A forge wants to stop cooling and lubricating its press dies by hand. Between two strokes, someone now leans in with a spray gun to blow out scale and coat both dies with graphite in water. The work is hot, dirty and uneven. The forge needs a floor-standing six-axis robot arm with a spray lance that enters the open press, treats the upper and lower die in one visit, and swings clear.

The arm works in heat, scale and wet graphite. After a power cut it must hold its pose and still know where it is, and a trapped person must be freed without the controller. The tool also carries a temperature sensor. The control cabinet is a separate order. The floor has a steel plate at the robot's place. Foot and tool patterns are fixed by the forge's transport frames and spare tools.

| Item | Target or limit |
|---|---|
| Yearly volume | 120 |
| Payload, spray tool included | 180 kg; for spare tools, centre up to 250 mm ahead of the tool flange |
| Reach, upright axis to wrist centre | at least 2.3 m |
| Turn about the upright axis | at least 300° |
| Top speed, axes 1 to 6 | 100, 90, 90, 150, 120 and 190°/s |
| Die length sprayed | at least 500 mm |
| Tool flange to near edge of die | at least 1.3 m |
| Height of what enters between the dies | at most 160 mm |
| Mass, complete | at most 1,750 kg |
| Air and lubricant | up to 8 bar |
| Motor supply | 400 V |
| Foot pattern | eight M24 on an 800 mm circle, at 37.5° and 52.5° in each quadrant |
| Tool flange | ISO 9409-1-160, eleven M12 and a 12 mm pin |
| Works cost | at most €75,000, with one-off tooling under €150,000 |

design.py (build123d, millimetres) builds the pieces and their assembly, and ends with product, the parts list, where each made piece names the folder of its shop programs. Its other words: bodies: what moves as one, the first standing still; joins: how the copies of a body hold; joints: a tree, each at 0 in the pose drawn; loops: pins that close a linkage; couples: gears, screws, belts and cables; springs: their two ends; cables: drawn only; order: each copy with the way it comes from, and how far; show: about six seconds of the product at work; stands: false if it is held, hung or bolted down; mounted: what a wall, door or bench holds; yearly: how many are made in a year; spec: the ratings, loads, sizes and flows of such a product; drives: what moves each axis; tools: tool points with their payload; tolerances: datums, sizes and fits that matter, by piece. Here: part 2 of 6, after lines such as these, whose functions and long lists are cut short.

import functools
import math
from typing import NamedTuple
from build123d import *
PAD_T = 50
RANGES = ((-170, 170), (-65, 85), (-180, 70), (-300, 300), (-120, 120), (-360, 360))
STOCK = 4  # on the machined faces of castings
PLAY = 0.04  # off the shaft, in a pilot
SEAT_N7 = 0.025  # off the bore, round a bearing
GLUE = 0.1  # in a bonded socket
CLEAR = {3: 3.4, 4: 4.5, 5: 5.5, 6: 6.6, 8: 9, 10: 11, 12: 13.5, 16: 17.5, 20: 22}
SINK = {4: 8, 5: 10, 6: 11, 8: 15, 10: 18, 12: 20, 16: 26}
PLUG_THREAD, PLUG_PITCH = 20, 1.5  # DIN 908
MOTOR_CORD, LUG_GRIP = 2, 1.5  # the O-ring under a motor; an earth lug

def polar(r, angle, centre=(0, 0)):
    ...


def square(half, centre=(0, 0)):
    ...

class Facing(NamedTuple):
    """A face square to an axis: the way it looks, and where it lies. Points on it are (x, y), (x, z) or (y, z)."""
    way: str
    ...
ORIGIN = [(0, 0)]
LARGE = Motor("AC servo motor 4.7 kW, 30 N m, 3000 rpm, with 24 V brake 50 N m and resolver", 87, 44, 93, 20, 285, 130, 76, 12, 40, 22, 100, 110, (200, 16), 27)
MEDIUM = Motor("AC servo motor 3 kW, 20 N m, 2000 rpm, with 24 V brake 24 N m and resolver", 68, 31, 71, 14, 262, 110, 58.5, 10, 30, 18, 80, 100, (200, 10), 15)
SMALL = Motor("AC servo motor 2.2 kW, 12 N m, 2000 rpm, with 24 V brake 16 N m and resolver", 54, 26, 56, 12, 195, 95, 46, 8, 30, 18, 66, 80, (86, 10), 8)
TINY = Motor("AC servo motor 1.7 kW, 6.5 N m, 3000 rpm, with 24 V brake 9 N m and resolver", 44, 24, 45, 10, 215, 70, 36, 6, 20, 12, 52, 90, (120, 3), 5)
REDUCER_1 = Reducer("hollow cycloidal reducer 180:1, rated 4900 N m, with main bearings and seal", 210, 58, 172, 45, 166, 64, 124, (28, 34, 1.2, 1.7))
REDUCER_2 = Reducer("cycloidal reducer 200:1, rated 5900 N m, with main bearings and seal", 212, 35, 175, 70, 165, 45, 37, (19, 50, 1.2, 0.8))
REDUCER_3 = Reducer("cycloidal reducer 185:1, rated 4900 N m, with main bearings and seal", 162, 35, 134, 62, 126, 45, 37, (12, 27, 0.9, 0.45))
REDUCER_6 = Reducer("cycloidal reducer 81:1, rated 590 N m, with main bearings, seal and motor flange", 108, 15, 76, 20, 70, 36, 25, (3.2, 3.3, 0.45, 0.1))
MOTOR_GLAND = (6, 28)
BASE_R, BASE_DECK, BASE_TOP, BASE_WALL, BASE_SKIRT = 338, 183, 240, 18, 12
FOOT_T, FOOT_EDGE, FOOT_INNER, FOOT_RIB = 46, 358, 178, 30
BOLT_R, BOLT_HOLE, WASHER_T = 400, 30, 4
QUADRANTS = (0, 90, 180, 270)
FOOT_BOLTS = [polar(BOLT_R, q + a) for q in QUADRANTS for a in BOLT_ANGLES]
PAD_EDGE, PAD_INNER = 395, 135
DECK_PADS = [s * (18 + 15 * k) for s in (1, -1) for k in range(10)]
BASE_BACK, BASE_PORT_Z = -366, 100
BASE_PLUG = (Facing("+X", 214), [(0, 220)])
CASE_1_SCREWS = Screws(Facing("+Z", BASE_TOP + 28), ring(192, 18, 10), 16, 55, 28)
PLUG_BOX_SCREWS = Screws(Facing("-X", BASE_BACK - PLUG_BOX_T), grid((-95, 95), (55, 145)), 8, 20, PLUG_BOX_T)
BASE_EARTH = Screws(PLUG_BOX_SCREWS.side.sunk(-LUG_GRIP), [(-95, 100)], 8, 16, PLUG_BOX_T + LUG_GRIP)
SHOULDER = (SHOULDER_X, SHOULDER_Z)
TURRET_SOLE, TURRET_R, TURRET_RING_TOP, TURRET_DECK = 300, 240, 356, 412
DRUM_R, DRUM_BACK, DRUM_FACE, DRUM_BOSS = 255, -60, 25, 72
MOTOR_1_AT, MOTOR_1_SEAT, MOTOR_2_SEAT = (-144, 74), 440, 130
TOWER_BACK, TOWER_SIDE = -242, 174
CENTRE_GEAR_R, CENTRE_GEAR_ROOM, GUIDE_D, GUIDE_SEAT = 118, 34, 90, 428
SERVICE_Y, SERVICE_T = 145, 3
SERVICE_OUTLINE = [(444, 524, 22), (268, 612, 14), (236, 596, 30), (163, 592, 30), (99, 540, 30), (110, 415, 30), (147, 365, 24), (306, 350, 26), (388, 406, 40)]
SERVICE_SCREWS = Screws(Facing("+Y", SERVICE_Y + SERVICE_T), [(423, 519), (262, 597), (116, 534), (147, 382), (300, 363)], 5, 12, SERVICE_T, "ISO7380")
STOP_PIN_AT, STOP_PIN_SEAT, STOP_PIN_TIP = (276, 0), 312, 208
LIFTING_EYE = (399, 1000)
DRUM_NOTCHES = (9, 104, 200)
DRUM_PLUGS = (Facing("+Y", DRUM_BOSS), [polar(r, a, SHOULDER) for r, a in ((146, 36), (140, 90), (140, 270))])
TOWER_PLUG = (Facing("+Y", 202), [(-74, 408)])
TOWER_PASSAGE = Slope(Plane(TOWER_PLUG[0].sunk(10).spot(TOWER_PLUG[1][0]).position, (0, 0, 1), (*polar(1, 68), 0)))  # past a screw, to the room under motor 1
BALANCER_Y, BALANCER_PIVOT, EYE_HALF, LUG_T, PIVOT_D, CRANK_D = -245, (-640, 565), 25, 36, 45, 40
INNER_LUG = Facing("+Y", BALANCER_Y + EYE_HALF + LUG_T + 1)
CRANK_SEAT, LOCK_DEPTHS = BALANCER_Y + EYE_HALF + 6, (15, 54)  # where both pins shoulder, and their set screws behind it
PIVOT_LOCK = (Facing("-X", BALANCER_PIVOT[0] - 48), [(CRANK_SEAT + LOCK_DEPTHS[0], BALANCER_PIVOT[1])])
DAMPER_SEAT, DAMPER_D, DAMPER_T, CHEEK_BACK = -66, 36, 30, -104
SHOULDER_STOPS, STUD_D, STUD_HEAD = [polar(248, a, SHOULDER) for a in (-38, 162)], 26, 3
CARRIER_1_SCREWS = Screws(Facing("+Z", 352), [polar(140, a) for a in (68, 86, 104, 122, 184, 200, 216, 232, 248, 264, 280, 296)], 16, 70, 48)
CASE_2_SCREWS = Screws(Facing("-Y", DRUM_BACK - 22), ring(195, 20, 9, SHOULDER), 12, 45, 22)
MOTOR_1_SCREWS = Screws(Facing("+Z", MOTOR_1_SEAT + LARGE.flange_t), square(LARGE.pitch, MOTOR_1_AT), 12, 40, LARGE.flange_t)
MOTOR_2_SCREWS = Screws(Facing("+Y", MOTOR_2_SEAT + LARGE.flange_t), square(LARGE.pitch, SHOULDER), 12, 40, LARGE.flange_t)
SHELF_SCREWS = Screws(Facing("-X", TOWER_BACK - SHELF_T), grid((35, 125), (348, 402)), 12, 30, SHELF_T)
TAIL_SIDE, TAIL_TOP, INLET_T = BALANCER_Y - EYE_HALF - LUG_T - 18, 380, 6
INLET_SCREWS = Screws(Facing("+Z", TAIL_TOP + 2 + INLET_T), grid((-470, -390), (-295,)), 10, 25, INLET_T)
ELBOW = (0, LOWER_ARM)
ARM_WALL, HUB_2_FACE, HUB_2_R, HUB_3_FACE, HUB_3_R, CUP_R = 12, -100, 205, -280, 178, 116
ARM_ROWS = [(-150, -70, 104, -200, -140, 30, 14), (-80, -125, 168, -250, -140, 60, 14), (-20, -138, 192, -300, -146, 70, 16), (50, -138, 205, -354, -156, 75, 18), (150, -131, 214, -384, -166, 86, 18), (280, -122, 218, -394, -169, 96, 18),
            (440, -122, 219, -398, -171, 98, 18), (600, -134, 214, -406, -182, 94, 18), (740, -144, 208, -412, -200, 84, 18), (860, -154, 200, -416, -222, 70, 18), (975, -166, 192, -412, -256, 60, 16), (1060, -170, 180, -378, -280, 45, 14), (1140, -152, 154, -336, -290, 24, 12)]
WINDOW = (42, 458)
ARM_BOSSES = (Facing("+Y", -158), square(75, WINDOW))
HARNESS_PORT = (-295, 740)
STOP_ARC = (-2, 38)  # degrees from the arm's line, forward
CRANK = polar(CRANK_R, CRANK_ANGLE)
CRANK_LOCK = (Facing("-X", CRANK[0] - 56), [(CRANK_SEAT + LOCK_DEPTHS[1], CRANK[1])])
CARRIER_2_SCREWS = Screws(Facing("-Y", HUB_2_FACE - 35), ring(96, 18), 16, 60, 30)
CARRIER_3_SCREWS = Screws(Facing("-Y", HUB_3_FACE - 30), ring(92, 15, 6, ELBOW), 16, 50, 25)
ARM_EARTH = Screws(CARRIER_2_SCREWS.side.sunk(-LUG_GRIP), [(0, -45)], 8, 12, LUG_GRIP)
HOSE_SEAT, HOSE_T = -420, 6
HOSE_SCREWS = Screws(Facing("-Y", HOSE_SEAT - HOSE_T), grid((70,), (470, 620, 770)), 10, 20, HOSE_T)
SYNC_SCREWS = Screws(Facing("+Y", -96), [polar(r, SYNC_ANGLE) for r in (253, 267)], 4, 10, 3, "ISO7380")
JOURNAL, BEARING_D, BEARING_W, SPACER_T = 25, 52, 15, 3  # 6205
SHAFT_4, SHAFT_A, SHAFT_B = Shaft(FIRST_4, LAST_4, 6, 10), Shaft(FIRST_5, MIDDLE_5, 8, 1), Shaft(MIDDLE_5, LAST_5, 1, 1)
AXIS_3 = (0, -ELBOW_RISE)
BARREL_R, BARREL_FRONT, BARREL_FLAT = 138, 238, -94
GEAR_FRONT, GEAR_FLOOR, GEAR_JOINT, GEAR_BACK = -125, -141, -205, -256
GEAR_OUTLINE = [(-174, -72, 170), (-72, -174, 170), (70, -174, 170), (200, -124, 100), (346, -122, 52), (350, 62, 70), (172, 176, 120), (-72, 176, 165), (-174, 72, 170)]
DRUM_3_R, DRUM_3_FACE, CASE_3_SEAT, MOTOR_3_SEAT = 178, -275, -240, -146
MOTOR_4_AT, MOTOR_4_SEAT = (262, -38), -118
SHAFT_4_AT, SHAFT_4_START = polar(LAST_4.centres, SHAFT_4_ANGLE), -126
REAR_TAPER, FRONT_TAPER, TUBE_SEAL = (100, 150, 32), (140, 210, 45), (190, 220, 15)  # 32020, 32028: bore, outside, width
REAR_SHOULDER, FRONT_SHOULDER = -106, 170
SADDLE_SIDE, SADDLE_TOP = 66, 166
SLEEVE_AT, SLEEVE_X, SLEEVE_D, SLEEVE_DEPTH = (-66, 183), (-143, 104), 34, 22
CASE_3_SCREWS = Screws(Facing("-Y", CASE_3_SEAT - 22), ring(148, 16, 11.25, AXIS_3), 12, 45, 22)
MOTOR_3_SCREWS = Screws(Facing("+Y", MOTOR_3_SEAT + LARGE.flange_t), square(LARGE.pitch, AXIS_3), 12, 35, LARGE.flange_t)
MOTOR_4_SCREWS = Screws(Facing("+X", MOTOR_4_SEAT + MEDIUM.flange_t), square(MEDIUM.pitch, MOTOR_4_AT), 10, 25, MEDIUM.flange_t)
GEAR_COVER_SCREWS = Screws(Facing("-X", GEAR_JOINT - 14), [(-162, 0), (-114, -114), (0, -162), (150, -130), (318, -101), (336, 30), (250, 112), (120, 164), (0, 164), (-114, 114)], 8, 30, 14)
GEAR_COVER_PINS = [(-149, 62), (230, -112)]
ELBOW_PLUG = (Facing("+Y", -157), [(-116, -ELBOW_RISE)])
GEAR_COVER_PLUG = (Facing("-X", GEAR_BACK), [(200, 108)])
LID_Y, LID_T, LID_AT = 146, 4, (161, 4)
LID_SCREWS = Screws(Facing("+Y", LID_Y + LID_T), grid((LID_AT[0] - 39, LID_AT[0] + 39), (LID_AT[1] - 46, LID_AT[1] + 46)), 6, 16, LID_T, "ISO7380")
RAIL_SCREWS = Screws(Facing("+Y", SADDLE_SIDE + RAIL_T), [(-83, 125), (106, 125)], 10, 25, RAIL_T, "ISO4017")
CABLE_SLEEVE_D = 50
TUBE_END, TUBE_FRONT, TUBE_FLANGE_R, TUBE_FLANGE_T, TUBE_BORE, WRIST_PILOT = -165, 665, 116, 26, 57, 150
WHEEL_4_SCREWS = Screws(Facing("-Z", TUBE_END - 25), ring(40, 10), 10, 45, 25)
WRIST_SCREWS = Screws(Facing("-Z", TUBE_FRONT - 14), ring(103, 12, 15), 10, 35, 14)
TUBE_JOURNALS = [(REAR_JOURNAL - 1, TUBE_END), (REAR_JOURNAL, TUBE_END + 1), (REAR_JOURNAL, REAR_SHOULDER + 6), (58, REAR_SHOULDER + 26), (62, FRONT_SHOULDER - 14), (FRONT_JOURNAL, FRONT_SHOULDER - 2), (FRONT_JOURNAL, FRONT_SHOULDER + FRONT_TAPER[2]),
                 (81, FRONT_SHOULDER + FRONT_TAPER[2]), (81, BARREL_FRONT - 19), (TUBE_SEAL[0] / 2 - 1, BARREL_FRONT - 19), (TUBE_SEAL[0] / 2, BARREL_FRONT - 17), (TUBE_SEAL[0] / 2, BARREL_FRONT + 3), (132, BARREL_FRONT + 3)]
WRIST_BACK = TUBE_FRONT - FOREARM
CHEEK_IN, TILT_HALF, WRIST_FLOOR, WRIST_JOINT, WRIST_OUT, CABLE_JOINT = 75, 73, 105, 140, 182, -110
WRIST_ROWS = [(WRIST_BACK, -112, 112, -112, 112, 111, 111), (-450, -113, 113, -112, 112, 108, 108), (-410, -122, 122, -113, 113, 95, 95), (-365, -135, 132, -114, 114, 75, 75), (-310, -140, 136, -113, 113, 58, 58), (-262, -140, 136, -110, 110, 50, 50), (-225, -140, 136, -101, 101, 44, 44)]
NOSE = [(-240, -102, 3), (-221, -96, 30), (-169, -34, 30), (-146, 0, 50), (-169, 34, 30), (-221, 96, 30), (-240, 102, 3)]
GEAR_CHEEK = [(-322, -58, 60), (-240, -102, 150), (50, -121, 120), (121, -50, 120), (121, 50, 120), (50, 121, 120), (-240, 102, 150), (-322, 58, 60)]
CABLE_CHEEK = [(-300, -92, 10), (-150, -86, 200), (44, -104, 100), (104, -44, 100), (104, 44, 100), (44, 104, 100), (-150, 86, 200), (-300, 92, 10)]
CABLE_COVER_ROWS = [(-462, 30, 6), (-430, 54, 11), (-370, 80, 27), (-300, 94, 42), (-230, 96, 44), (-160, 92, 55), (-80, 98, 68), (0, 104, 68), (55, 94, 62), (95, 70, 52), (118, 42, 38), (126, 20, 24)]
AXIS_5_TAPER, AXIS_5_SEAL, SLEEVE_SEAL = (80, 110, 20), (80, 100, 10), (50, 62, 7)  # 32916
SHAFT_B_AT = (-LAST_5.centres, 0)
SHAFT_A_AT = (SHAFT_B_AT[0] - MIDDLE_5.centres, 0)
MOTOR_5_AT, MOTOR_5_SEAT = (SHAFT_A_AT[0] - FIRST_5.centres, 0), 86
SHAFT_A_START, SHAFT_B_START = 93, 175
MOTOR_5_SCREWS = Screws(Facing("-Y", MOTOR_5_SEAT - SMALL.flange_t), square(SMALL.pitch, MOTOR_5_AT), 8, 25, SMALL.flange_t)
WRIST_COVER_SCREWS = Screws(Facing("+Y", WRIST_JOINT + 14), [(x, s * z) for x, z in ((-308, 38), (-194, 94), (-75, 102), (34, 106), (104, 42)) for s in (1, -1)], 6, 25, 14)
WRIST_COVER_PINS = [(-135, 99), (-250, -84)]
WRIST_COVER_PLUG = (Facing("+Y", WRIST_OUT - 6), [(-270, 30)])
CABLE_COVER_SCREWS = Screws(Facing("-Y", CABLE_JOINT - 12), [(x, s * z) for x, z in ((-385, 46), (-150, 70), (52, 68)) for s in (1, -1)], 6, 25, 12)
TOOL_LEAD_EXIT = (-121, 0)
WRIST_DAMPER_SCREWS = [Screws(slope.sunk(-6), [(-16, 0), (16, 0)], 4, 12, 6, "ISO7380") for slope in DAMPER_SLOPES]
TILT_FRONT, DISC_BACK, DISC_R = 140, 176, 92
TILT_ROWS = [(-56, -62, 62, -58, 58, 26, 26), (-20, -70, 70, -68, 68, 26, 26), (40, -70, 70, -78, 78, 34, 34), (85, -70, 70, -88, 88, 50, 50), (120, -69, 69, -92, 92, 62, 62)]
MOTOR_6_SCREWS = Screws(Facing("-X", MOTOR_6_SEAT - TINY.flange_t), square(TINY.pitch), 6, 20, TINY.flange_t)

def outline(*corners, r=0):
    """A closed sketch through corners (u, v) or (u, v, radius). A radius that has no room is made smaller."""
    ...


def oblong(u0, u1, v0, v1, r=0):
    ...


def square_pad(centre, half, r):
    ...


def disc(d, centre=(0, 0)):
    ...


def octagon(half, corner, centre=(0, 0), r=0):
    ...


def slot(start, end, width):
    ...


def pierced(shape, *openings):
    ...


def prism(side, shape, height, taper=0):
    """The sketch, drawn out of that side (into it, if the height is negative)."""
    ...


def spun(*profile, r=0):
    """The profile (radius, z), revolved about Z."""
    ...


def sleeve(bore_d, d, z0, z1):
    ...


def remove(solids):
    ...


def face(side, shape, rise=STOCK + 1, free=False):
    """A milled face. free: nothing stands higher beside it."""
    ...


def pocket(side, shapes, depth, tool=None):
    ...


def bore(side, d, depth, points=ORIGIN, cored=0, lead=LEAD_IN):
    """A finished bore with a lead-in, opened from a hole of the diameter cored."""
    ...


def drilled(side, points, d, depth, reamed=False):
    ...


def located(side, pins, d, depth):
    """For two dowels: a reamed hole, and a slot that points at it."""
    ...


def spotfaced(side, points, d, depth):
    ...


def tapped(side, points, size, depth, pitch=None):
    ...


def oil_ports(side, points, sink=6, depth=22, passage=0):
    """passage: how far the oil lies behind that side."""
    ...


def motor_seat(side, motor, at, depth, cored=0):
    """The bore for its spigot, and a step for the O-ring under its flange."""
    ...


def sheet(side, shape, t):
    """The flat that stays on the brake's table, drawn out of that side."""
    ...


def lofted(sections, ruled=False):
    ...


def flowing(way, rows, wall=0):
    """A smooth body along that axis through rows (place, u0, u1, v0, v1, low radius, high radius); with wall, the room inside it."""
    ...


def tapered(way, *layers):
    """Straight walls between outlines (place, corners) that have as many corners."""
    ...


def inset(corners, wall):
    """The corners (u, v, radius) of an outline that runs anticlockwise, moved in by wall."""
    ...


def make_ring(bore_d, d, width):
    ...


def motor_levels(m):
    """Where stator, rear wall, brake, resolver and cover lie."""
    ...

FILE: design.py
def make_motor_stator(m):
    front = motor_levels(m)[0]
    back, inner, outer, head = front - m.stack, m.rotor / 2 + 0.8, m.half - 8, 0.045 * m.length
    with BuildPart() as stator:
        add(spun((inner, front), (inner + 3, front), (inner + 3, front + head, 2), (outer - 2, front + head, 2), (outer - 2, front), (outer, front), (outer, back), (outer - 2, back), (outer - 2, back - head, 2), (inner + 3, back - head, 2), (inner + 3, back), (inner, back)))
    return stator.part


def make_motor_rotor(m):
    front, _, brake, resolver, _ = motor_levels(m)
    r, back = m.shaft / 2, front - m.stack
    with BuildPart() as rotor:
        add(spun((0, -38), (3, -38), (3, -17), (m.socket / 2, -17), (m.socket / 2, 8), (r, 8), (r, front), (m.rotor / 2, front), (m.rotor / 2, back), (r, back), (r, resolver + 1), (6, resolver + 1), (6, resolver - 16), (0, resolver - 16)))
    return rotor.part


def make_motor_bearings(m):
    """Front and rear rotor bearing are alike."""
    return make_ring(m.shaft + 0.02, m.shaft + 24, 12)


def make_motor_brake(m):
    _, _, brake, resolver, _ = motor_levels(m)
    r, out, low = m.shaft / 2 + 0.3, m.half - 12, resolver + 2
    with BuildPart() as part:
        add(spun((r, brake), (out, brake), (out, brake - 5), (out - 4, brake - 5), (out - 4, brake - 9), (out, brake - 9), (out, low), (r + 8, low), (r + 8, brake - 9), (r, brake - 9)))
    return part.part


def make_motor_resolver(m):
    level = motor_levels(m)[3]
    with BuildPart() as part:
        add(spun((6.3, level), (m.shaft / 2 + 9, level), (m.shaft / 2 + 9, level + 2), (m.shaft / 2 + 16, level + 2), (m.shaft / 2 + 16, level - 4), (22, level - 4), (22, level - 16), (6.3, level - 16)))
    return part.part


def make_motor_cover(m):
    joint = motor_levels(m)[4]
    with BuildPart() as cover:
        add(lofted([(Facing("+Z", z), octagon(m.half - less, m.corner - less / 2, r=0.1 * m.half)) for z, less in ((joint, 0.6), (3 - m.length, 1), (-m.length, 3))], True))
        remove(sleeve(0, 2 * m.half - 16, 5 - m.length, joint))
        corners = square(m.half - m.corner / 2 - 0.03 * m.half)
        remove([Pos(*p) * sleeve(0, 0.15 * m.half, -m.length, 10 - m.length) for p in corners])
        add([Pos(*p) * sleeve(0, 0.08 * m.half, 5 - m.length, 10 - m.length) for p in square(m.half - m.corner / 2 - 0.05 * m.half)])
        if m is MEDIUM:
            add(Pos(MOTOR_GLAND) * spun((0, 2 - m.length), (32, 2 - m.length), (32, -m.length - 14, 3), (22, -m.length - 14), (22, -m.length - 17), (0, -m.length - 17)))
    return cover.part


# ======== Cycloidal reducers: the case's seat lies on z = 0, the carrier's face looks to +z
def reducer_races(r):
    """Bore radius of the two main bearings, and their heights."""
    return r.carrier - 14, (-3, r.height - 22) if r is REDUCER_6 else (4 - r.depth, r.flange_t - 18)


def make_reducer_case(r, screws, centre=(0, 0)):
    pins, (low, high) = reducer_races(r)
    points, seat = [(u - centre[0], v - centre[1]) for u, v in screws.points], screws.grip
    with BuildPart() as case:
        nose = [(82, r.flange_t), (80, r.height - 4), (r.carrier + 0.5, r.height - 4)] if r is REDUCER_6 else [(r.carrier + 0.5, r.flange_t)]
        back = [(TINY.spigot / 2, 4 - r.depth), (TINY.spigot / 2, -r.depth)] if r is REDUCER_6 else [(pins + 8, 4 - r.depth), (pins + 8, -r.depth)]
        add(spun((r.body - PLAY / 2, -r.depth), (r.body - PLAY / 2, 0), (r.flange, 0), (r.flange, r.flange_t), *nose, (r.carrier + 0.5, 4 - r.depth), *back))
        add(sleeve(2 * r.carrier - 12, 2 * r.carrier + 2, low + 13, high))  # the pin ring, between the bearings
        remove([Pos(*p) * sleeve(0, CLEAR[screws.size], -1, r.flange_t) for p in points])
        if r is REDUCER_1:
            remove([prism(Facing("+Z", seat), slot(p, (1.2 * p[0], 1.2 * p[1]), 34), r.flange_t) for p in points])
            remove(prism(Facing("+X", r.body), disc(10, (0, BASE_PLUG[1][0][1] - BASE_TOP)), -14))
        else:
            remove([Pos(*p) * sleeve(0, SINK[screws.size], seat, r.flange_t) for p in points])
        if r is REDUCER_6:
            add([Pos(*p) * sleeve(0, 14, -r.depth, -4) for p in MOTOR_6_SCREWS.points])
            remove([Pos(*p) * sleeve(0, MOTOR_6_SCREWS.size, -r.depth, 14 - r.depth) for p in MOTOR_6_SCREWS.points])
    return case.part


def make_reducer_carrier(r, screws, centre=(0, 0)):
    """With its cranks and cycloid discs, whose lobes aren't drawn."""
    pins, (low, high) = reducer_races(r)
    hole, rim, top = r.bore / 2, r.carrier - PLAY / 2, r.height
    under, over = low - PLAY, high + 13 + PLAY  # its flanges, outside the bearings
    foot = low - (0.9 if r is REDUCER_6 else 3)
    discs = [z for k in (0, 1) for z in (low + 17 + k * (high - low - 21) / 2, low + 15 + (k + 1) * (high - low - 21) / 2)] if high - low > 40 else []
    with BuildPart() as carrier:
        lobes = [p for a, b in zip(discs[::2], discs[1::2]) for p in ((pins - 20, a), (rim - 7, a), (rim - 7, b), (pins - 20, b))]
        add(spun((hole, foot), (pins + 6, foot), (pins + 6, under), (pins, under), *([(pins, low + 15), (pins - 20, low + 15), *lobes, (pins - 20, high - 4), (pins, high - 4)] if discs else []), (pins, over), (pins + 6, over), (pins + 6, high + 14), (rim, high + 14), (rim, top), (hole, top)))
        remove([Pos(u - centre[0], v - centre[1]) * sleeve(0, screws.size, top - screws.reach, top) for u, v in screws.points])
    return carrier.part


def make_main_bearing(r):
    return make_ring(2 * reducer_races(r)[0] + 0.04, 2 * r.carrier + 1, 13)


def make_input_gear(m, reach, d):
    """From the floor of the rotor's socket; its teeth aren't drawn."""
    with BuildPart() as gear:
        add(spun((0, -17), (m.socket / 2, -17), (m.socket / 2, 8), (m.socket / 2 + 3, 8), (m.socket / 2 + 3, reach - 22), (d / 2, reach - 20), (d / 2, reach), (0, reach)))
    return gear.part


def make_centre_gear():
    hole, top = REDUCER_1.bore / 2, REDUCER_1.height
    with BuildPart() as gear:
        add(spun((hole - 12, 10), (hole - 0.03, 10), (hole - 0.03, top + 1), (hole + 10, top + 1), (hole + 10, top + 12), (CENTRE_GEAR_R, top + 12), (CENTRE_GEAR_R, top + CENTRE_GEAR_ROOM - 2), (hole - 12, top + CENTRE_GEAR_ROOM - 2)))
    return gear.part


# ======== Base
def make_floor_pad():
    with BuildPart() as pad:
        sheet(Facing("+Z", -PAD_T), outline((PAD_INNER, PAD_EDGE, 45), (275, PAD_EDGE, 75), (PAD_EDGE, 275, 75), (PAD_EDGE, PAD_INNER, 45), (290, PAD_INNER, 45), (PAD_INNER, 290, 45)), PAD_T)
        tapped(Facing("+Z", 0), FOOT_BOLTS[:2], 24, PAD_T + 7)
    return pad.part


def base_notch(grown=0):
    """The recess in the front of the drum."""
    layers = ((70, 221, 26, 80, 10), (78, 214, 33, 88, 12), (260, 216, 64, 135, 12))
    return tapered("+Z", *((z - grown, [(x - grown, -back - grown, r), (420, -front - grown, 3), (420, front + grown, 3), (x - grown, back + grown, r)]) for z, x, back, front, r in layers))


@functools.cache
def base_foot():
    """A sole between two ribs, which blend into it and into the drum."""
    def plan(tip, less, blend):
        half = [(292, 146, 3), (285 - less, FOOT_INNER + less, 22), (tip, FOOT_INNER + less, 14), (tip, FOOT_INNER + FOOT_RIB + blend, 14), (268, FOOT_INNER + FOOT_RIB + blend, 18)]
        return half + [(v, u, r) for u, v, r in half[::-1]]
    sole = [(292, 140, 6), (287, FOOT_INNER - 4, 22), (FOOT_EDGE, FOOT_INNER - 4, 14), (FOOT_EDGE, FOOT_EDGE, 60), (FOOT_INNER - 4, FOOT_EDGE, 14), (FOOT_INNER - 4, 287, 22), (140, 292, 6)]
    ribs = tapered("+Z", (FOOT_T - 6, plan(FOOT_EDGE - 3, 2, 16)), (FOOT_T + 3, plan(FOOT_EDGE - 5, 2.2, 9)), (FOOT_T + 12, plan(FOOT_EDGE - 9, 2.5, 6)), (BASE_DECK - 12, plan(294, 6, 3)))
    return tapered("+Z", (-STOCK, sole), (FOOT_T - 4, inset(sole, 1.5)), (FOOT_T, inset(sole, 5))).fuse(ribs)


@functools.cache
def base_skin():
    with BuildPart() as skin:
        add(spun((0, BASE_SKIRT), (BASE_R, BASE_SKIRT), (BASE_R - 5, BASE_DECK, 10), (232, BASE_DECK + 2, 25), (213, BASE_TOP + STOCK), (0, BASE_TOP + STOCK)))
        add([Rot(0, 0, a) * prism(Facing("+Z", BASE_DECK - 8), oblong(246, 328, -19, 19), 18, 6) for a in DECK_PADS])
        add([Rot(0, 0, q) * base_foot() for q in QUADRANTS])
        add([prism(Facing("+Z", BASE_SKIRT), oblong(-212, -140, s * 262, s * (FOOT_EDGE - 1), 12), 108, 2) for s in (1, -1)])
        add(prism(Facing("+Z", BASE_SKIRT), oblong(BASE_BACK - STOCK, -290, -118, 118, 8), 160, 1))
        add(prism(Facing("+Z", BASE_DECK - 5), oblong(-305, -225, -22, 22, 8), 57, 2))  # stop of axis 1
        remove([base_notch(), prism(Facing("+X", BASE_R - 8), oblong(-4, 4, 0, BASE_SKIRT + 8), 12)])
    return skin.part


@functools.cache
def base_room():
    inner = BASE_R - BASE_WALL
    room = spun((0, -STOCK), (inner, -STOCK), (inner - 6, BASE_DECK - BASE_WALL, 20), (215, BASE_DECK - BASE_WALL, 15), (168, 200), (168, BASE_TOP + STOCK), (0, BASE_TOP + STOCK))
    return room.cut(base_notch(BASE_WALL)).fuse(prism(Facing("+X", BASE_BACK - 6), oblong(-65, 65, BASE_PORT_Z - 35, BASE_PORT_Z + 35, 20), 70))


@functools.cache
def base_casting():
    return base_skin().cut(base_room())


def make_base():
    with BuildPart() as base:
        add(base_casting())
        face(Facing("-Z", 0), oblong(-400, 400, -400, 400), free=True)
        top = Facing("+Z", BASE_TOP)
        face(top, disc(440), free=True)
        bore(top, 2 * REDUCER_1.body, 48, cored=336)
        CASE_1_SCREWS.threads()
        spotfaced(Facing("+Z", FOOT_T + 1), FOOT_BOLTS, 48, 2)
        bore(Facing("+Z", FOOT_T - 1), BOLT_HOLE, FOOT_T, FOOT_BOLTS, lead=0)
        back = Facing("-X", BASE_BACK)
        face(back, oblong(-130, 130, 0, 185), free=True)
        PLUG_BOX_SCREWS.threads()
        BASE_EARTH.threads()
        oil_ports(*BASE_PLUG, sink=14, depth=18, passage=BASE_PLUG[0].at - REDUCER_1.body + 2)  # to the drain port of reducer 1
    return base.part


# ======== Turret
@functools.cache
def turret_skin():
    hub, back, front = Facing("+Y", 0).spot(SHOULDER), DRUM_BACK - STOCK, SERVICE_Y + STOCK
    with BuildPart() as skin:
        add(spun((0, TURRET_SOLE - STOCK), (TURRET_R - 2, TURRET_SOLE - STOCK), (TURRET_R, TURRET_RING_TOP - 3, 8), (206, TURRET_RING_TOP + 2, 8), (200, TURRET_DECK, 12), (70, TURRET_DECK + 2, 8), (64, GUIDE_SEAT + STOCK), (0, GUIDE_SEAT + STOCK)))
        add(hub * spun((0, back), (DRUM_R, back), (DRUM_R - 9, DRUM_FACE, 12), (180, DRUM_FACE + 4, 12), (168, DRUM_BOSS, 14), (0, DRUM_BOSS + 2)))
        add(lofted([(Facing("+Y", y), square_pad(SHOULDER, half, 24)) for y, half in ((60, 104), (MOTOR_2_SEAT + STOCK, 96))], True))
        add(tapered("+Y", (back + 2, [(572, 790, 20), (100, 740, 20), (60, 420, 20), (100, 306, 8), (235, 306, 30), (368, 372, 40), (440, 432, 60), (566, 664, 60)]),
                    (DRUM_FACE - 2, [(562, 790, 20), (104, 740, 20), (64, 420, 20), (104, 308, 8), (230, 308, 30), (352, 362, 40), (424, 424, 60), (548, 680, 60)])))
        add(prism(Facing("-Y", back + 6), outline((520, 598, 8), (448, 598, 8), (400, 550, 30), (240, 550, 30), (110, 600, 20), (66, 420, 20), (104, 310, 8), (205, 310, 30), (325, 358, 40), (396, 406, 60)), back + 6 - CHEEK_BACK))
        add(lofted([(Facing("+Y", 0), outline(*[(u + du, v + dv, r) for (u, v, r), (du, dv) in zip(SERVICE_OUTLINE, ((36, 22), (6, 24), (0, 22), (-10, 16), (-14, 4), (-14, 0), (-8, -24), (-6, -12), (20, 0)))])), (Facing("+Y", front), outline(*inset(SERVICE_OUTLINE, -2)))], True))
        add(prism(Facing("+Y", back + 3), outline((338, 960, 8), (338, 1040, 8), (402, 1044, 14), (484, 978, 14), (440, 930, 8)), DRUM_FACE + 4 - back))
        add([Facing("-Y", DAMPER_SEAT - STOCK).spot(p) * spun((0, 0), (20, 0), (22, -42, 8), (0, -42)) for p in SHOULDER_STOPS])
        add(prism(Facing("+Z", 322), oblong(TOWER_BACK + 3, -46, -24, TOWER_SIDE, 24), MOTOR_1_SEAT + STOCK - 322))
        add(prism(Facing("-X", TOWER_BACK + 20), oblong(15, 145, 333, 417, 10), 20 + STOCK))
        add(prism(Facing("+Y", 150), outline((-104, 340, 6), (-32, 340, 6), (-48, 432, 14), (-100, 432, 14)), TOWER_PLUG[0].at - 149))
        add(prism(Facing("+Y", 170), outline((-40, 345, 3), (4, 345, 3), (-44, 424, 3)), 38))
        add(Facing("+Y", 225).spot((-6, 324)) * spun((0, 0), (19, 0), (16, 22, 3), (0, 22)))
        add(Facing("-Z", 350).spot(STOP_PIN_AT) * spun((0, 0), (36, 0), (31, 350 - STOP_PIN_SEAT + STOCK), (0, 350 - STOP_PIN_SEAT + STOCK)))
        x, z = BALANCER_PIVOT
        add(prism(Facing("+Z", 316), outline((-60, -190, 10), (-120, 10, 10), (-240, -10, 40), (-420, -150, 80), (x - 55, -166, 30), (x - 55, TAIL_SIDE, 30), (-340, TAIL_SIDE, 120)), TAIL_TOP - 316))
        add(prism(Facing("+Z", TAIL_TOP - 4), oblong(-495, -365, TAIL_SIDE + 3, -272, 10), 6 + STOCK))
        for s in (1, -1):
            add(prism(Facing("+Y" if s > 0 else "-Y", BALANCER_Y + s * (EYE_HALF + 6)), outline((x + 96, TAIL_TOP - 8, 3), (x + 56, 420, 40), (x + 50, z + 50, 44), (x - 48, z + 50, 44), (x - 48, TAIL_TOP - 8, 3)), LUG_T - 6))
        remove([hub * Rot(0, 0, -a) * prism(Facing("+Z", DRUM_FACE - 12), oblong(200, 270, -22, 22, 6), 24) for a in DRUM_NOTCHES])
        remove(prism(Facing("-Y", back), disc(2 * REDUCER_2.flange + 12, SHOULDER), 50))
        remove(prism(Facing("+Y", front), outline(*inset(SERVICE_OUTLINE, -6)), 60))
        remove(prism(Facing("+Y", DRUM_FACE - 6), outline((384, 964, 8), (466, 978, 8), (398, 1034, 12), (356, 1030, 8)), 24))
    return skin.part


@functools.cache
def turret_rooms():
    # Behind reducer 2, behind the service plate, over the centre gear, under motor 1, and under the rim and the tail
    drum = Facing("+Y", 0).spot(SHOULDER) * spun((0, DRUM_BACK - 6), (REDUCER_2.body - STOCK, DRUM_BACK - 6), (REDUCER_2.body - STOCK, -24, 4), (228, -20, 8), (228, -3, 8), (196, 2, 10), (181, 14, 8), (138, 16, 20), (120, 30, 20), (112, 44, 20), (61, 52, 12), (61, MOTOR_2_SEAT + 6), (0, MOTOR_2_SEAT + 6))
    service = prism(Facing("+Y", -44), outline((408, 516, 14), (300, 538, 60), (172, 568, 20), (128, 524, 20), (136, 424, 20), (168, 380, 16), (316, 379, 12), (372, 424, 30)), SERVICE_Y + 50)
    flanks = [prism(Facing("+Y", -84), outline((130, 524, 20), (140, 428, 20), (172, 384, 16), (300, 382, 20), (376, 424, 30), (472, 574, 10), (412, 530, 20)), 84), prism(Facing("+Y", -42), outline((102, 500, 10), (178, 548, 10), (122, 628, 8), (108, 628, 6)), 46)]
    window = prism(Facing("+X", 40), oblong(-10, 70, 450, 520, 25), 110)
    gear = spun((0, TURRET_SOLE - 6), (CENTRE_GEAR_R + 3, TURRET_SOLE - 6), (CENTRE_GEAR_R + 3, TURRET_SOLE + CENTRE_GEAR_ROOM + 8, 6), (104, 382, 20), (GUIDE_D / 2 - STOCK, 388), (GUIDE_D / 2 - STOCK, GUIDE_SEAT + 6), (0, GUIDE_SEAT + 6))
    tower = Pos(*MOTOR_1_AT) * spun((0, 313), (47, 313, 4), (48, 350), (61, 372), (61, MOTOR_1_SEAT + 6), (0, MOTOR_1_SEAT + 6))
    rim = Rot(0, 0, 176) * Solid.revolve(Plane.XZ * outline((174, TURRET_SOLE - 6), (224, TURRET_SOLE - 6), (221, 338, 12), (190, 344, 8), (186, 366, 10), (162, 366, 10), (162, 322, 10), (174, 312, 10)), 310, Axis.Z)
    x = BALANCER_PIVOT[0]
    tail = prism(Facing("+Z", 310), outline((-176, -186, 10), (-250, -44, 10), (-414, -170, 90), (x - 35, -186, 14), (x - 35, TAIL_SIDE + 20, 14), (-510, TAIL_SIDE + 20, 10), (-510, -272, 10), (-330, -272, 40)), TAIL_TOP - 330)
    return [drum.cut(prism(Facing("+Y", DRUM_BACK), disc(48, LIFTING_EYE), 90)), service.fuse(window, *flanks), gear.fuse(tower), rim, tail]


@functools.cache
def turret_casting():
    return turret_skin().cut(*turret_rooms())


def make_turret():
    with BuildPart() as turret:
        add(turret_casting())
        sole, back = Facing("-Z", TURRET_SOLE), Facing("-Y", DRUM_BACK)
        face(sole, pierced(disc(2 * TURRET_R + 4), disc(2 * CENTRE_GEAR_R)))
        bore(sole, 2 * REDUCER_1.carrier, 4, cored=2 * CENTRE_GEAR_R)
        face(Facing("-Z", STOP_PIN_SEAT), disc(64, STOP_PIN_AT))
        tapped(Facing("-Z", STOP_PIN_SEAT), [STOP_PIN_AT], 24, 40)
        for p in SHOULDER_STOPS:
            face(Facing("-Y", DAMPER_SEAT), disc(46, p))
        tapped(Facing("-Y", DAMPER_SEAT), SHOULDER_STOPS, 20, 30)
        face(back, pierced(disc(2 * REDUCER_2.flange + 8, SHOULDER), disc(2 * REDUCER_2.body - 16, SHOULDER)))
        bore(back, 2 * REDUCER_2.body, 40, [SHOULDER], cored=2 * (REDUCER_2.body - STOCK))
        CASE_2_SCREWS.threads()
        bore(Facing("-Y", BALANCER_Y - EYE_HALF - LUG_T - 1), PIVOT_D, LUG_T, [BALANCER_PIVOT], lead=0)
        bore(INNER_LUG, CRANK_D, LUG_T, [BALANCER_PIVOT], lead=0)
        tapped(*PIVOT_LOCK, 10, 32)
        face(Facing("+Z", TAIL_TOP + 2), oblong(-502, -358, TAIL_SIDE - 4, -265, 12))
        INLET_SCREWS.threads()
        face(Facing("+Y", SERVICE_Y), outline(*inset(SERVICE_OUTLINE, -6)))
        SERVICE_SCREWS.threads()
        face(Facing("+Y", MOTOR_2_SEAT), square_pad(SHOULDER, 104, 12))
        motor_seat(Facing("+Y", MOTOR_2_SEAT), LARGE, SHOULDER, 10, cored=122)
        MOTOR_2_SCREWS.threads()
        oil_ports(*DRUM_PLUGS, sink=3, passage=64)
        oil_ports(*TOWER_PLUG, sink=2, depth=18)
        drilled(TOWER_PASSAGE, ORIGIN, 8, 95)
        drilled(Facing("+Y", DRUM_FACE - 5), [LIFTING_EYE], 24, 86)
        face(Facing("+Z", MOTOR_1_SEAT), oblong(TOWER_BACK - 4, -40, -30, TOWER_SIDE + 6, 12))
        motor_seat(Facing("+Z", MOTOR_1_SEAT), LARGE, MOTOR_1_AT, 10, cored=122)
        MOTOR_1_SCREWS.threads()
        face(Facing("+Z", GUIDE_SEAT), disc(GUIDE_D + 14), MOTOR_1_SEAT - GUIDE_SEAT + 1)
        bore(Facing("+Z", GUIDE_SEAT), GUIDE_D, 46, cored=GUIDE_D - 2 * STOCK)
        CARRIER_1_SCREWS.clearance(sink=MOTOR_1_SEAT + 1 - CARRIER_1_SCREWS.side.at)
        pocket(Facing("+Z", 420), [oblong(TOWER_BACK - 26, TOWER_BACK, 0, 160, 11)], 89, tool=20)
        SHELF_SCREWS.threads()
    return turret.part


# ======== Lower arm
def arc_band(inner, outer, start, end):
    """Part of a ring; its angles count from the arm's line, forward."""
    rim = lambda r, *angles: [polar(r, 90 - a) for a in angles]
    outside, inside = rim(outer, end, (start + end) / 2, start), rim(inner, start, (start + end) / 2, end)
    return Face(Wire([Edge.make_three_point_arc(*outside), Edge.make_line(outside[2], inside[0]), Edge.make_three_point_arc(*inside), Edge.make_line(inside[2], outside[0])]))


def elbow_relief(grown=0):
    """Room for the arm housing's drum."""
    return Facing("+Y", 0).spot(ELBOW) * spun((0, HUB_3_FACE + STOCK + 0.5 - grown), (HUB_3_R + 8 + grown, HUB_3_FACE + STOCK + 0.5 - grown, 6), (HUB_3_R + 34 + grown, -190), (0, -190))


@functools.cache
def lower_arm_skin():
    with BuildPart() as skin:
        add(flowing("+Z", ARM_ROWS))
        add(Facing("+Y", 0).spot() * spun((0, HUB_2_FACE + STOCK), (HUB_2_R - 3, HUB_2_FACE + STOCK), (HUB_2_R, -150, 14), (150, -186, 30), (0, -186)))
        add(Facing("+Y", 0).spot(ELBOW) * spun((0, HUB_3_FACE + STOCK), (HUB_3_R, HUB_3_FACE + STOCK), (HUB_3_R - 4, -300, 20), (132, -342, 30), (0, -342)))
        remove(elbow_relief())
        add(prism(Facing("+Y", -180), arc_band(264, 286, *STOP_ARC), 74))
        add([prism(Facing("+Y", -180), arc_band(240, 270, a, a + 6), 104) for a in (STOP_ARC[0], STOP_ARC[1] - 6)])
        add(prism(Facing("+Y", -180), arc_band(246, 274, 9, 22), 81 + STOCK))
        add([at * spun((0, -26), (21, -26), (16, 2), (0, 2)) for at in ARM_BOSSES[0].spots(ARM_BOSSES[1])])
        add(prism(Facing("-Y", -135), slot((0, 0), CRANK, 112), 55))
        add(Facing("-Y", -180).spot(CRANK) * spun((0, 0), (52, 0), (44, -180 - CRANK_SEAT + STOCK), (0, -180 - CRANK_SEAT + STOCK)))
        add([at * spun((0, -32), (26, -32), (20, STOCK), (0, STOCK)) for at in Facing("-Y", HOSE_SEAT).spots(HOSE_SCREWS.points)])
        remove(prism(Facing("+X", 203), oblong(-215, -150, 90, 118, 13), 30))
    return skin.part


@functools.cache
def lower_arm_room():
    cups = [Facing("-Y", screws.side.at - STOCK).spot(at) * spun((0, 0), (CUP_R - 3, 0), (CUP_R + 4, screws.side.at + 424), (0, screws.side.at + 424)) for screws, at in ((CARRIER_2_SCREWS, (0, 0)), (CARRIER_3_SCREWS, ELBOW))]
    window = prism(Facing("+Y", -200), oblong(WINDOW[0] - 36, WINDOW[0] + 36, WINDOW[1] - 47, WINDOW[1] + 47, 24), 50)
    harness = prism(Facing("-X", -100), oblong(HARNESS_PORT[0] - 40, HARNESS_PORT[0] + 40, HARNESS_PORT[1] - 55, HARNESS_PORT[1] + 55, 35), 70)
    hub = Facing("-Y", CARRIER_2_SCREWS.side.at - STOCK).spot() * spun((60, 0), (CUP_R + 2, 0, 4), (140, -16, 10), (182, -16, 12), (176, 10, 12), (140, 20, 20), (60, 20))
    return flowing("+Z", ARM_ROWS[3:-2], ARM_WALL).cut(elbow_relief(ARM_WALL + STOCK)).fuse(*cups, hub, window, harness)


@functools.cache
def lower_arm_casting():
    return lower_arm_skin().cut(lower_arm_room())


def make_lower_arm():
    with BuildPart() as arm:
        add(lower_arm_casting())
        face(SYNC_SCREWS.side.sunk(SYNC_SCREWS.grip), outline((24, 240), (100, 214), (122, 270), (34, 296), r=11))
        SYNC_SCREWS.threads()
        for y, at, r, reducer in ((HUB_2_FACE, (0, 0), HUB_2_R, REDUCER_2), (HUB_3_FACE, ELBOW, HUB_3_R, REDUCER_3)):
            face(Facing("+Y", y), pierced(disc(2 * r + 2, at), disc(2 * reducer.carrier - 10, at)))
            bore(Facing("+Y", y + STOCK + 1), 2 * reducer.carrier, 6 + STOCK, [at], lead=0)
        spotfaced(ARM_BOSSES[0].sunk(-3), ARM_BOSSES[1], 36, 3)
        tapped(*ARM_BOSSES, PLUG_THREAD, 40, PLUG_PITCH)
        for screws in (CARRIER_2_SCREWS, CARRIER_3_SCREWS):
            screws.clearance_from_seat()
            spotfaced(screws.side.sunk(-STOCK - 1), screws.points, SINK[screws.size], STOCK + 1)
        face(Facing("-Y", CRANK_SEAT), disc(96, CRANK))
        bore(Facing("-Y", CRANK_SEAT), CRANK_D, 80, [CRANK])
        tapped(*CRANK_LOCK, 10, 40)
        spotfaced(ARM_EARTH.side.sunk(LUG_GRIP - STOCK - 1), ARM_EARTH.points, 26, STOCK + 1)
        ARM_EARTH.threads()
        spotfaced(Facing("-Y", HOSE_SEAT - STOCK - 1), HOSE_SCREWS.points, 44, STOCK + 1)
        HOSE_SCREWS.threads()
    return arm.part


# ======== Arm housing
@functools.cache
def arm_housing_skin():
    axis = Facing("+X", 0).spot()
    with BuildPart() as skin:
        add(axis * spun((0, GEAR_FRONT - 5), (BARREL_R + 18, GEAR_FRONT - 5), (BARREL_R, GEAR_FRONT + 18, 25), (BARREL_R, 208, 4), (BARREL_R + 4, 214, 4), (BARREL_R + 3, 228, 4), (132, 230), (131, BARREL_FRONT + STOCK), (0, BARREL_FRONT + STOCK)))
        remove(prism(Facing("+Y", MOTOR_3_SEAT - 8), outline((-116, -160), (-112, BARREL_FLAT, 10), (112, BARREL_FLAT, 10), (130, -160)), 300))
        add(lofted([(Facing("+X", x), outline(*inset(GEAR_OUTLINE, wall))) for x, wall in ((GEAR_JOINT - STOCK, 0), (GEAR_FRONT - 10, 2), (GEAR_FRONT - 3, 5), (GEAR_FRONT, 12))], True))
        add(prism(Facing("+X", GEAR_FRONT - 4), square_pad(MOTOR_4_AT, 76, 14), MOTOR_4_SEAT - GEAR_FRONT + 4 + STOCK))
        add(Facing("+X", GEAR_FRONT - 4).spot(SHAFT_4_AT) * spun((0, 0), (40, 0), (34, 12, 4), (0, 12)))
        add(Facing("+Y", 0).spot(AXIS_3) * spun((0, DRUM_3_FACE), (DRUM_3_R, DRUM_3_FACE, 4), (DRUM_3_R - 3, -186, 24), (140, -156, 30), (100, -152), (0, -152)))
        add(prism(Facing("+Y", -170), oblong(-98, 98, -298, -114, 16), MOTOR_3_SEAT + STOCK + 170))
        add(tapered("+Y", (-214, [(150, -100, 30), (110, 6, 40), (-122, 6, 10), (-122, -100, 10)]), (-80, [(196, -92, 30), (180, 70, 40), (-132, 70, 10), (-132, -92, 10)])))
        add(tapered("+Z", (90, [(-112, -72, 10), (140, -72, 10), (140, SADDLE_SIDE + STOCK + 14, 10), (-112, SADDLE_SIDE + STOCK + 14, 10)]), (SADDLE_TOP + STOCK, [(-100, -36, 10), (126, -36, 10), (126, SADDLE_SIDE + STOCK, 10), (-100, SADDLE_SIDE + STOCK, 10)])))
        add(prism(Facing("+Y", 100), oblong(LID_AT[0] - 52, LID_AT[0] + 52, LID_AT[1] - 60, LID_AT[1] + 60, 16), LID_Y + STOCK - 100))
        add(Facing("+Y", 125).spot((64, 5)) * spun((0, 0), (20, 0), (17, 19, 3), (0, 19)))
        add(prism(Facing("+X", SLEEVE_X[0] - 28), outline((-98, 116, 8), (-8, 150, 8), (-45, 204, 20), (-87, 204, 20)), 28))
        add(prism(Facing("+X", -186), outline((180, 150, 3), (250, 104, 3), (268, 130, 4), (250, 146, 6)), 38))
    return skin.part

@functools.cache
def arm_housing_rooms():
    barrel = Facing("+X", 0).spot() * spun((0, GEAR_FLOOR - 2), (68, GEAR_FLOOR - 2), (68, REAR_SHOULDER + 12, 6), (116, REAR_SHOULDER + 18, 20), (116, 140, 20), (95, 154, 6), (95, FRONT_SHOULDER + STOCK), (101, FRONT_SHOULDER + STOCK), (101, BARREL_FRONT + 6), (0, BARREL_FRONT + 6))
    barrel = barrel.cut(prism(Facing("+Y", -130), outline((-134, -160), (-130, BARREL_FLAT + 18, 20), (126, BARREL_FLAT + 18, 20), (148, -160)), 260))
    web = tapered("+Y", (-190, [(100, -50, 16), (90, -4, 16), (-92, -4, 16), (-92, -50, 16)]), (-60, [(120, -70, 20), (120, 56, 20), (-82, 56, 20), (-82, -70, 20)]))
    gears = prism(Facing("-X", GEAR_FLOOR), outline(*inset(GEAR_OUTLINE, 24)), GEAR_FLOOR - GEAR_JOINT + 6)
    drum = Facing("+Y", 0).spot(AXIS_3) * spun((0, DRUM_3_FACE - 2), (REDUCER_3.flange + 4, DRUM_3_FACE - 2), (REDUCER_3.flange + 3, CASE_3_SEAT - STOCK), (REDUCER_3.body - STOCK, CASE_3_SEAT - STOCK), (REDUCER_3.body - STOCK, -176, 4), (61, -172, 4), (61, MOTOR_3_SEAT + 6), (0, MOTOR_3_SEAT + 6))
    window = prism(Facing("+Y", 60), oblong(LID_AT[0] - 40, LID_AT[0] - 2, LID_AT[1] - 30, LID_AT[1] + 30, 14), LID_Y - 54)
    return [barrel.fuse(gears, window, web), drum]


@functools.cache
def arm_housing_casting():
    return arm_housing_skin().cut(*arm_housing_rooms())


def bearing_seat(side, at, depth):
    """For a 6205, with a relief under its inner ring."""
    bore(side, BEARING_D - SEAT_N7, depth, [at])
    bore(side.sunk(depth), BEARING_D - 10, 2, [at], lead=0)


def make_arm_housing():
    with BuildPart() as housing:
        add(arm_housing_casting())
        joint, floor, front, seat = Facing("-X", GEAR_JOINT), Facing("-X", GEAR_FLOOR), Facing("+X", BARREL_FRONT), Facing("-Y", CASE_3_SEAT)
        face(joint, oblong(-190, 365, -190, 190), free=True)
        GEAR_COVER_SCREWS.threads()
        drilled(joint, GEAR_COVER_PINS, 8, 12, reamed=True)
        bore(floor, REAR_TAPER[1] - SEAT_N7, REAR_SHOULDER - GEAR_FLOOR, cored=136)
        bearing_seat(floor, SHAFT_4_AT, SHAFT_4_START - GEAR_FLOOR)
        bore(Facing("+X", SLEEVE_X[0] + 1), SLEEVE_D + GLUE, SLEEVE_DEPTH + 1, [SLEEVE_AT], lead=0)
        face(front, disc(280), free=True)
        bore(front, TUBE_SEAL[1], 18, cored=202)
        bore(front.sunk(18), FRONT_TAPER[1] - SEAT_N7, BARREL_FRONT - 18 - FRONT_SHOULDER, cored=190)
        face(Facing("+X", MOTOR_4_SEAT), square_pad(MOTOR_4_AT, 78, 12))
        motor_seat(Facing("+X", MOTOR_4_SEAT), MEDIUM, MOTOR_4_AT, 8)
        bore(Facing("+X", MOTOR_4_SEAT - 8), 44, MOTOR_4_SEAT - 7 - GEAR_FLOOR, [MOTOR_4_AT], lead=0)
        MOTOR_4_SCREWS.threads()
        face(seat, pierced(disc(2 * REDUCER_3.flange + 4, AXIS_3), disc(2 * REDUCER_3.body - 16, AXIS_3)))
        bore(seat, 2 * REDUCER_3.body, REDUCER_3.depth + 2, [AXIS_3], cored=250)
        CASE_3_SCREWS.threads()
        face(Facing("+Y", MOTOR_3_SEAT), oblong(-100, 100, -302, -113, 11))
        motor_seat(Facing("+Y", MOTOR_3_SEAT), LARGE, AXIS_3, 10, cored=122)
        oil_ports(*ELBOW_PLUG, sink=8, depth=26)
        MOTOR_3_SCREWS.threads()
        face(Facing("+Y", LID_Y), oblong(LID_AT[0] - 56, LID_AT[0] + 56, LID_AT[1] - 64, LID_AT[1] + 64, 12))
        LID_SCREWS.threads()
        face(Facing("+Y", SADDLE_SIDE), oblong(-104, 178, 107, 184, 11), 24)
        RAIL_SCREWS.threads()
        face(Facing("+Y", SADDLE_SIDE - 6), oblong(-104, 142, SADDLE_TOP - 6, 186, 11), 7)
        face(Facing("+Z", SADDLE_TOP), oblong(-112, 140, -48, 80, 11))
    return housing.part


def gear_cover_skin():
    return lofted([(Facing("-X", x), outline(*inset(GEAR_OUTLINE, wall))) for x, wall in ((GEAR_JOINT + STOCK, 0), (GEAR_JOINT - 16, 1), (GEAR_BACK + 8, 14), (GEAR_BACK, 26))], True)


@functools.cache
def gear_cover_casting():
    with BuildPart() as cover:
        add(gear_cover_skin())
        remove(lofted([(Facing("-X", x), outline(*inset(GEAR_OUTLINE, wall))) for x, wall in ((GEAR_JOINT + STOCK + 1, 24), (GEAR_BACK + 22, 26), (GEAR_BACK + 11, 36))], True))
        add([Facing("+X", GEAR_BACK + 6).spot(at) * spun((0, 0), (r + 4, 0), (r, h), (0, h)) for at, r, h in ((SHAFT_4_AT, 34, 29), ((0, 0), 34, 29), (GEAR_COVER_PLUG[1][0], 18, 16))])
    return cover.part


def make_gear_cover():
    with BuildPart() as cover:
        add(gear_cover_casting())
        joint, boss = Facing("+X", GEAR_JOINT), Facing("+X", -224)
        face(joint, oblong(-190, 365, -190, 190), free=True)
        located(joint, GEAR_COVER_PINS, 8, 10)
        face(boss, disc(76, SHAFT_4_AT), 4)
        bearing_seat(boss, SHAFT_4_AT, BEARING_W)
        bore(Facing("-X", GEAR_BACK), CABLE_SLEEVE_D, boss.at + 4 - GEAR_BACK)
        GEAR_COVER_SCREWS.clearance_from_seat()
        GEAR_COVER_SCREWS.notches(GEAR_OUTLINE, GEAR_COVER_SCREWS.side.at - GEAR_BACK)  # open to the rim
        oil_ports(*GEAR_COVER_PLUG, sink=1, depth=26)
    return cover.part


# ======== Arm tube
@functools.cache
def arm_tube_skin():
    # The waist runs up to the flange, so that a driver reaches the wrist's screws
    back = TUBE_FRONT - TUBE_FLANGE_T
    return spun((0, TUBE_END - STOCK), (53, TUBE_END - STOCK), (55, REAR_SHOULDER), (62, REAR_SHOULDER + 22), (66, FRONT_SHOULDER - 20), (74, FRONT_SHOULDER - 6), (75, 209), (99, 213), (100, BARREL_FRONT - 2), (129, BARREL_FRONT - 1), (130, 254, 5), (124, 260, 5),
                (106, 380, 500), (95, 560, 300), (86, back - 4, 5), (TUBE_FLANGE_R, back, 4), (TUBE_FLANGE_R - 1, TUBE_FRONT + STOCK), (0, TUBE_FRONT + STOCK))


@functools.cache
def arm_tube_room():
    return spun((0, TUBE_END - STOCK), (TUBE_BORE / 2, TUBE_END - STOCK), (TUBE_BORE / 2, REAR_SHOULDER, 60), (42, -40, 60), (48, 208, 20), (78, 232, 14), (84, 254, 14), (106, 268, 14), (93, 380, 400), (82, 555, 200), (WRIST_PILOT / 2 - STOCK, 625), (WRIST_PILOT / 2 - STOCK, TUBE_FRONT + STOCK), (0, TUBE_FRONT + STOCK))


def arm_tube_casting():
    recesses = [Rot(0, 0, 30 * k + 15) * prism(WRIST_SCREWS.side, slot((103, 0), (130, 0), SINK[10]), TUBE_FLANGE_T) for k in range(12)]
    return arm_tube_skin().cut(arm_tube_room(), *recesses)


def make_arm_tube():
    with BuildPart() as tube:
        add(arm_tube_casting())
        face(Facing("-Z", TUBE_END), disc(116))
        remove(spun((0, TUBE_END - 8), (0, TUBE_END), *TUBE_JOURNALS, (132, TUBE_END - 8)))
        front = Facing("+Z", TUBE_FRONT)
        face(front, disc(2 * TUBE_FLANGE_R + 4), free=True)
        bore(front, WRIST_PILOT, 10, cored=WRIST_PILOT - 2 * STOCK)
        WHEEL_4_SCREWS.threads()
        WRIST_SCREWS.clearance_from_seat()
    return tube.part


# ======== Wrist
def tilt_reliefs(grown=0):
    """Room for the tilt body's flange at both ends of axis 5."""
    flange = Facing("+X", 0).spot() * spun((0, 109 - grown), (72, 109 - grown), (111 + grown, 127 - grown / 2), (111 + grown, 260), (0, 260))
    return [Rot(0, end + math.copysign(1, end), 0) * flange for end in RANGES[4]]


@functools.cache
def wrist_skin():
    with BuildPart() as skin:
        add(flowing("+X", WRIST_ROWS))
        remove(prism(Facing("-Y", CABLE_JOINT - STOCK), oblong(-500, -200, -130, 130), 60))
        add(Facing("+X", 0).spot() * spun((0, WRIST_BACK - 12), (WRIST_PILOT / 2 + STOCK, WRIST_BACK - 12), (WRIST_PILOT / 2 + STOCK, WRIST_BACK - STOCK), (113.5, WRIST_BACK - STOCK), (113.5, WRIST_BACK + 3), (0, WRIST_BACK + 3)))
        add(prism(Facing("+Y", -CHEEK_IN - 10), outline(*NOSE), 2 * CHEEK_IN + 20))
        add(lofted([(Facing("+Y", y), outline(*inset(GEAR_CHEEK, wall))) for y, wall in ((CHEEK_IN, 22), (CHEEK_IN + 10, 10), (WRIST_FLOOR + 4, 1), (WRIST_JOINT + STOCK, 0))], True))
        add(lofted([(Facing("-Y", y), outline(*inset(CABLE_CHEEK, wall))) for y, wall in ((-CHEEK_IN, 12), (-CHEEK_IN - 12, 2), (CABLE_JOINT - STOCK, 0))], True))
        remove(tilt_reliefs())
    return skin.part


@functools.cache
def wrist_rooms():
    # For motor 5, the gears and the trunnions
    motor = prism(Facing("-Y", MOTOR_5_SEAT - STOCK), outline((-366, -78, 22), (-222, -78, 22), (-196, -30, 22), (-196, 30, 22), (-222, 78, 22), (-366, 78, 22)), MOTOR_5_SEAT - CABLE_JOINT + 2)
    neck = Facing("+X", 0).spot() * spun((0, WRIST_BACK - 14), (60, WRIST_BACK - 14), (62, -452, 10), (76, -430, 20), (76, -350), (0, -350))
    gears = prism(Facing("+Y", WRIST_FLOOR - 1), outline(*inset(GEAR_CHEEK, 19)), WRIST_JOINT - WRIST_FLOOR + 7).cut(*tilt_reliefs(7))
    return [motor.fuse(neck), gears, Facing("+Y", 0).spot() * sleeve(0, AXIS_5_SEAL[1] - 2 * STOCK, CABLE_JOINT - 6, WRIST_FLOOR + 3)]


@functools.cache
def wrist_casting():
    return wrist_skin().cut(*wrist_rooms())


def make_wrist_housing():
    with BuildPart() as wrist:
        add(wrist_casting())
        joint, floor, cable, back = Facing("+Y", WRIST_JOINT), Facing("+Y", WRIST_FLOOR - 1), Facing("-Y", CABLE_JOINT), Facing("-X", WRIST_BACK)
        face(joint, oblong(-345, 130, -130, 130), free=True)
        WRIST_COVER_SCREWS.threads()
        drilled(joint, WRIST_COVER_PINS, 6, 12, reamed=True)
        bearing_seat(floor, SHAFT_A_AT, floor.at - SHAFT_A_START)
        bearing_seat(floor, SHAFT_B_AT, floor.at - SHAFT_B_START + SHAFT_B.length)
        bore(floor, 32, floor.at - MOTOR_5_SEAT + STOCK + 1, [MOTOR_5_AT], lead=0)
        face(cable, oblong(-490, 115, -125, 125), free=True)
        for side in (floor, cable):
            shoulder = side.sunk(abs(side.at) - WRIST_FLOOR + AXIS_5_TAPER[2])
            bore(side, AXIS_5_TAPER[1] - SEAT_N7, abs(side.at - shoulder.at), cored=AXIS_5_SEAL[1] - 2 * STOCK)
            bore(shoulder, AXIS_5_SEAL[1], abs(shoulder.at) - CHEEK_IN + 1, cored=AXIS_5_SEAL[1] - 2 * STOCK)
        CABLE_COVER_SCREWS.threads()
        face(Facing("-Y", MOTOR_5_SEAT), square_pad(MOTOR_5_AT, 58, 11))
        motor_seat(Facing("-Y", MOTOR_5_SEAT), SMALL, MOTOR_5_AT, 5, cored=32)
        MOTOR_5_SCREWS.threads()
        face(back.sunk(-8), disc(170), STOCK + 1, free=True)
        pocket(back.sunk(-8), [pierced(disc(240), disc(WRIST_PILOT - PLAY))], 8, tool=20)
        tapped(back, WRIST_SCREWS.points, WRIST_SCREWS.size, WRIST_SCREWS.reach)
        for screws in WRIST_DAMPER_SCREWS:
            screws.threads()
    return wrist.part


def wrist_cover_skin():
    return lofted([(Facing("+Y", y), outline(*inset(GEAR_CHEEK, wall))) for y, wall in ((WRIST_JOINT - STOCK, 0), (WRIST_JOINT + 16, 2), (WRIST_OUT - 15, 10), (WRIST_OUT - 8, 22), (WRIST_OUT - 4, 40))], True)


@functools.cache
def wrist_cover_casting():
    with BuildPart() as cover:
        add(wrist_cover_skin())
        remove(lofted([(Facing("+Y", y), outline(*inset(GEAR_CHEEK, wall))) for y, wall in ((WRIST_JOINT - STOCK - 1, 19), (WRIST_JOINT + 20, 20), (WRIST_OUT - 17, 26), (WRIST_OUT - 13, 40))], True))
        add([Facing("-Y", WRIST_OUT).spot(at) * spun((0, 0), (30, 0), (37, 8), (33, 24), (0, 24)) for at in (SHAFT_A_AT, SHAFT_B_AT)])
        add(Facing("+Y", WRIST_OUT - 6).spot() * spun((0, 0), (68, 0), (64, 4), (0, 4)))
    return cover.part


def make_wrist_cover():
    with BuildPart() as cover:
        add(wrist_cover_casting())
        joint, boss = Facing("-Y", WRIST_JOINT), Facing("-Y", SHAFT_B_START - BEARING_W)
        face(joint, oblong(-345, 130, -130, 130), free=True)
        located(joint, WRIST_COVER_PINS, 6, 10)
        for at in (SHAFT_A_AT, SHAFT_B_AT):
            face(boss, disc(74, at), 4)
            bearing_seat(boss, at, BEARING_W)
        WRIST_COVER_SCREWS.clearance_from_seat()
        WRIST_COVER_SCREWS.notches(GEAR_CHEEK, WRIST_OUT - 4 - WRIST_COVER_SCREWS.side.at)
        oil_ports(*WRIST_COVER_PLUG, sink=3, depth=16)
    return cover.part


def cable_cover_body(wall=0):
    rows = CABLE_COVER_ROWS[2:-2] if wall else CABLE_COVER_ROWS
    sections = []
    for x, half, height in rows:
        half, height, base = half - 2.6 * wall, height - wall, CABLE_JOINT + STOCK + (wall > 0)
        crown = [(base - (base - CABLE_JOINT + height) * up, half * across) for up, across in ((0, -1), (0.45, -0.93), (0.86, -0.62), (1, 0), (0.86, 0.62), (0.45, 0.93), (0, 1))]
        sections.append((Facing("+X", x), Face(Wire([Edge.make_spline([Vector(*p) for p in crown], parameters=list(range(7))), Edge.make_line(crown[-1], crown[0])]))))
    return lofted(sections)


@functools.cache
def cable_cover_casting():
    with BuildPart() as cover:
        add(cable_cover_body())
        remove(cable_cover_body(7).cut(*(at * sleeve(0, 22, -20, 60) for at in CABLE_COVER_SCREWS.places)))
    return cover.part


def make_cable_cover():
    with BuildPart() as cover:
        add(cable_cover_casting())
        face(Facing("+Y", CABLE_JOINT), oblong(-475, 135, -120, 120), STOCK + 1, free=True)
        CABLE_COVER_SCREWS.clearance_from_seat()
        spotfaced(CABLE_COVER_SCREWS.side.sunk(-50), CABLE_COVER_SCREWS.points, SINK[6], 50)
        drilled(Facing("+X", CABLE_COVER_ROWS[-1][0]), [TOOL_LEAD_EXIT], 10, 36)
    return cover.part


@functools.cache
def tilt_skin():
    with BuildPart() as skin:
        add(flowing("+X", TILT_ROWS))
        add(Facing("+X", 0).spot() * spun((0, 90), (60, 90), (72, 112), (106, 128, 3), (107, TILT_FRONT + STOCK), (0, TILT_FRONT + STOCK)))
        add(Facing("+Y", 0).spot() * sleeve(0, 96, -TILT_HALF - STOCK, TILT_HALF + STOCK))
    return skin.part


@functools.cache
def tilt_room():
    # For motor 6
    return lofted([(Facing("+X", x), oblong(-48, 48, -half, half, r)) for x, half, r in ((-60, 48, 8), (0, 54, 10), (100, 70, 34), (126, 58, 24))], True).fuse(Facing("+X", 0).spot() * spun((0, 114), (60, 114), (REDUCER_6.body - STOCK, 124), (REDUCER_6.body - STOCK, TILT_FRONT + 6), (0, TILT_FRONT + 6)))


def tilt_casting():
    return tilt_skin().cut(tilt_room())
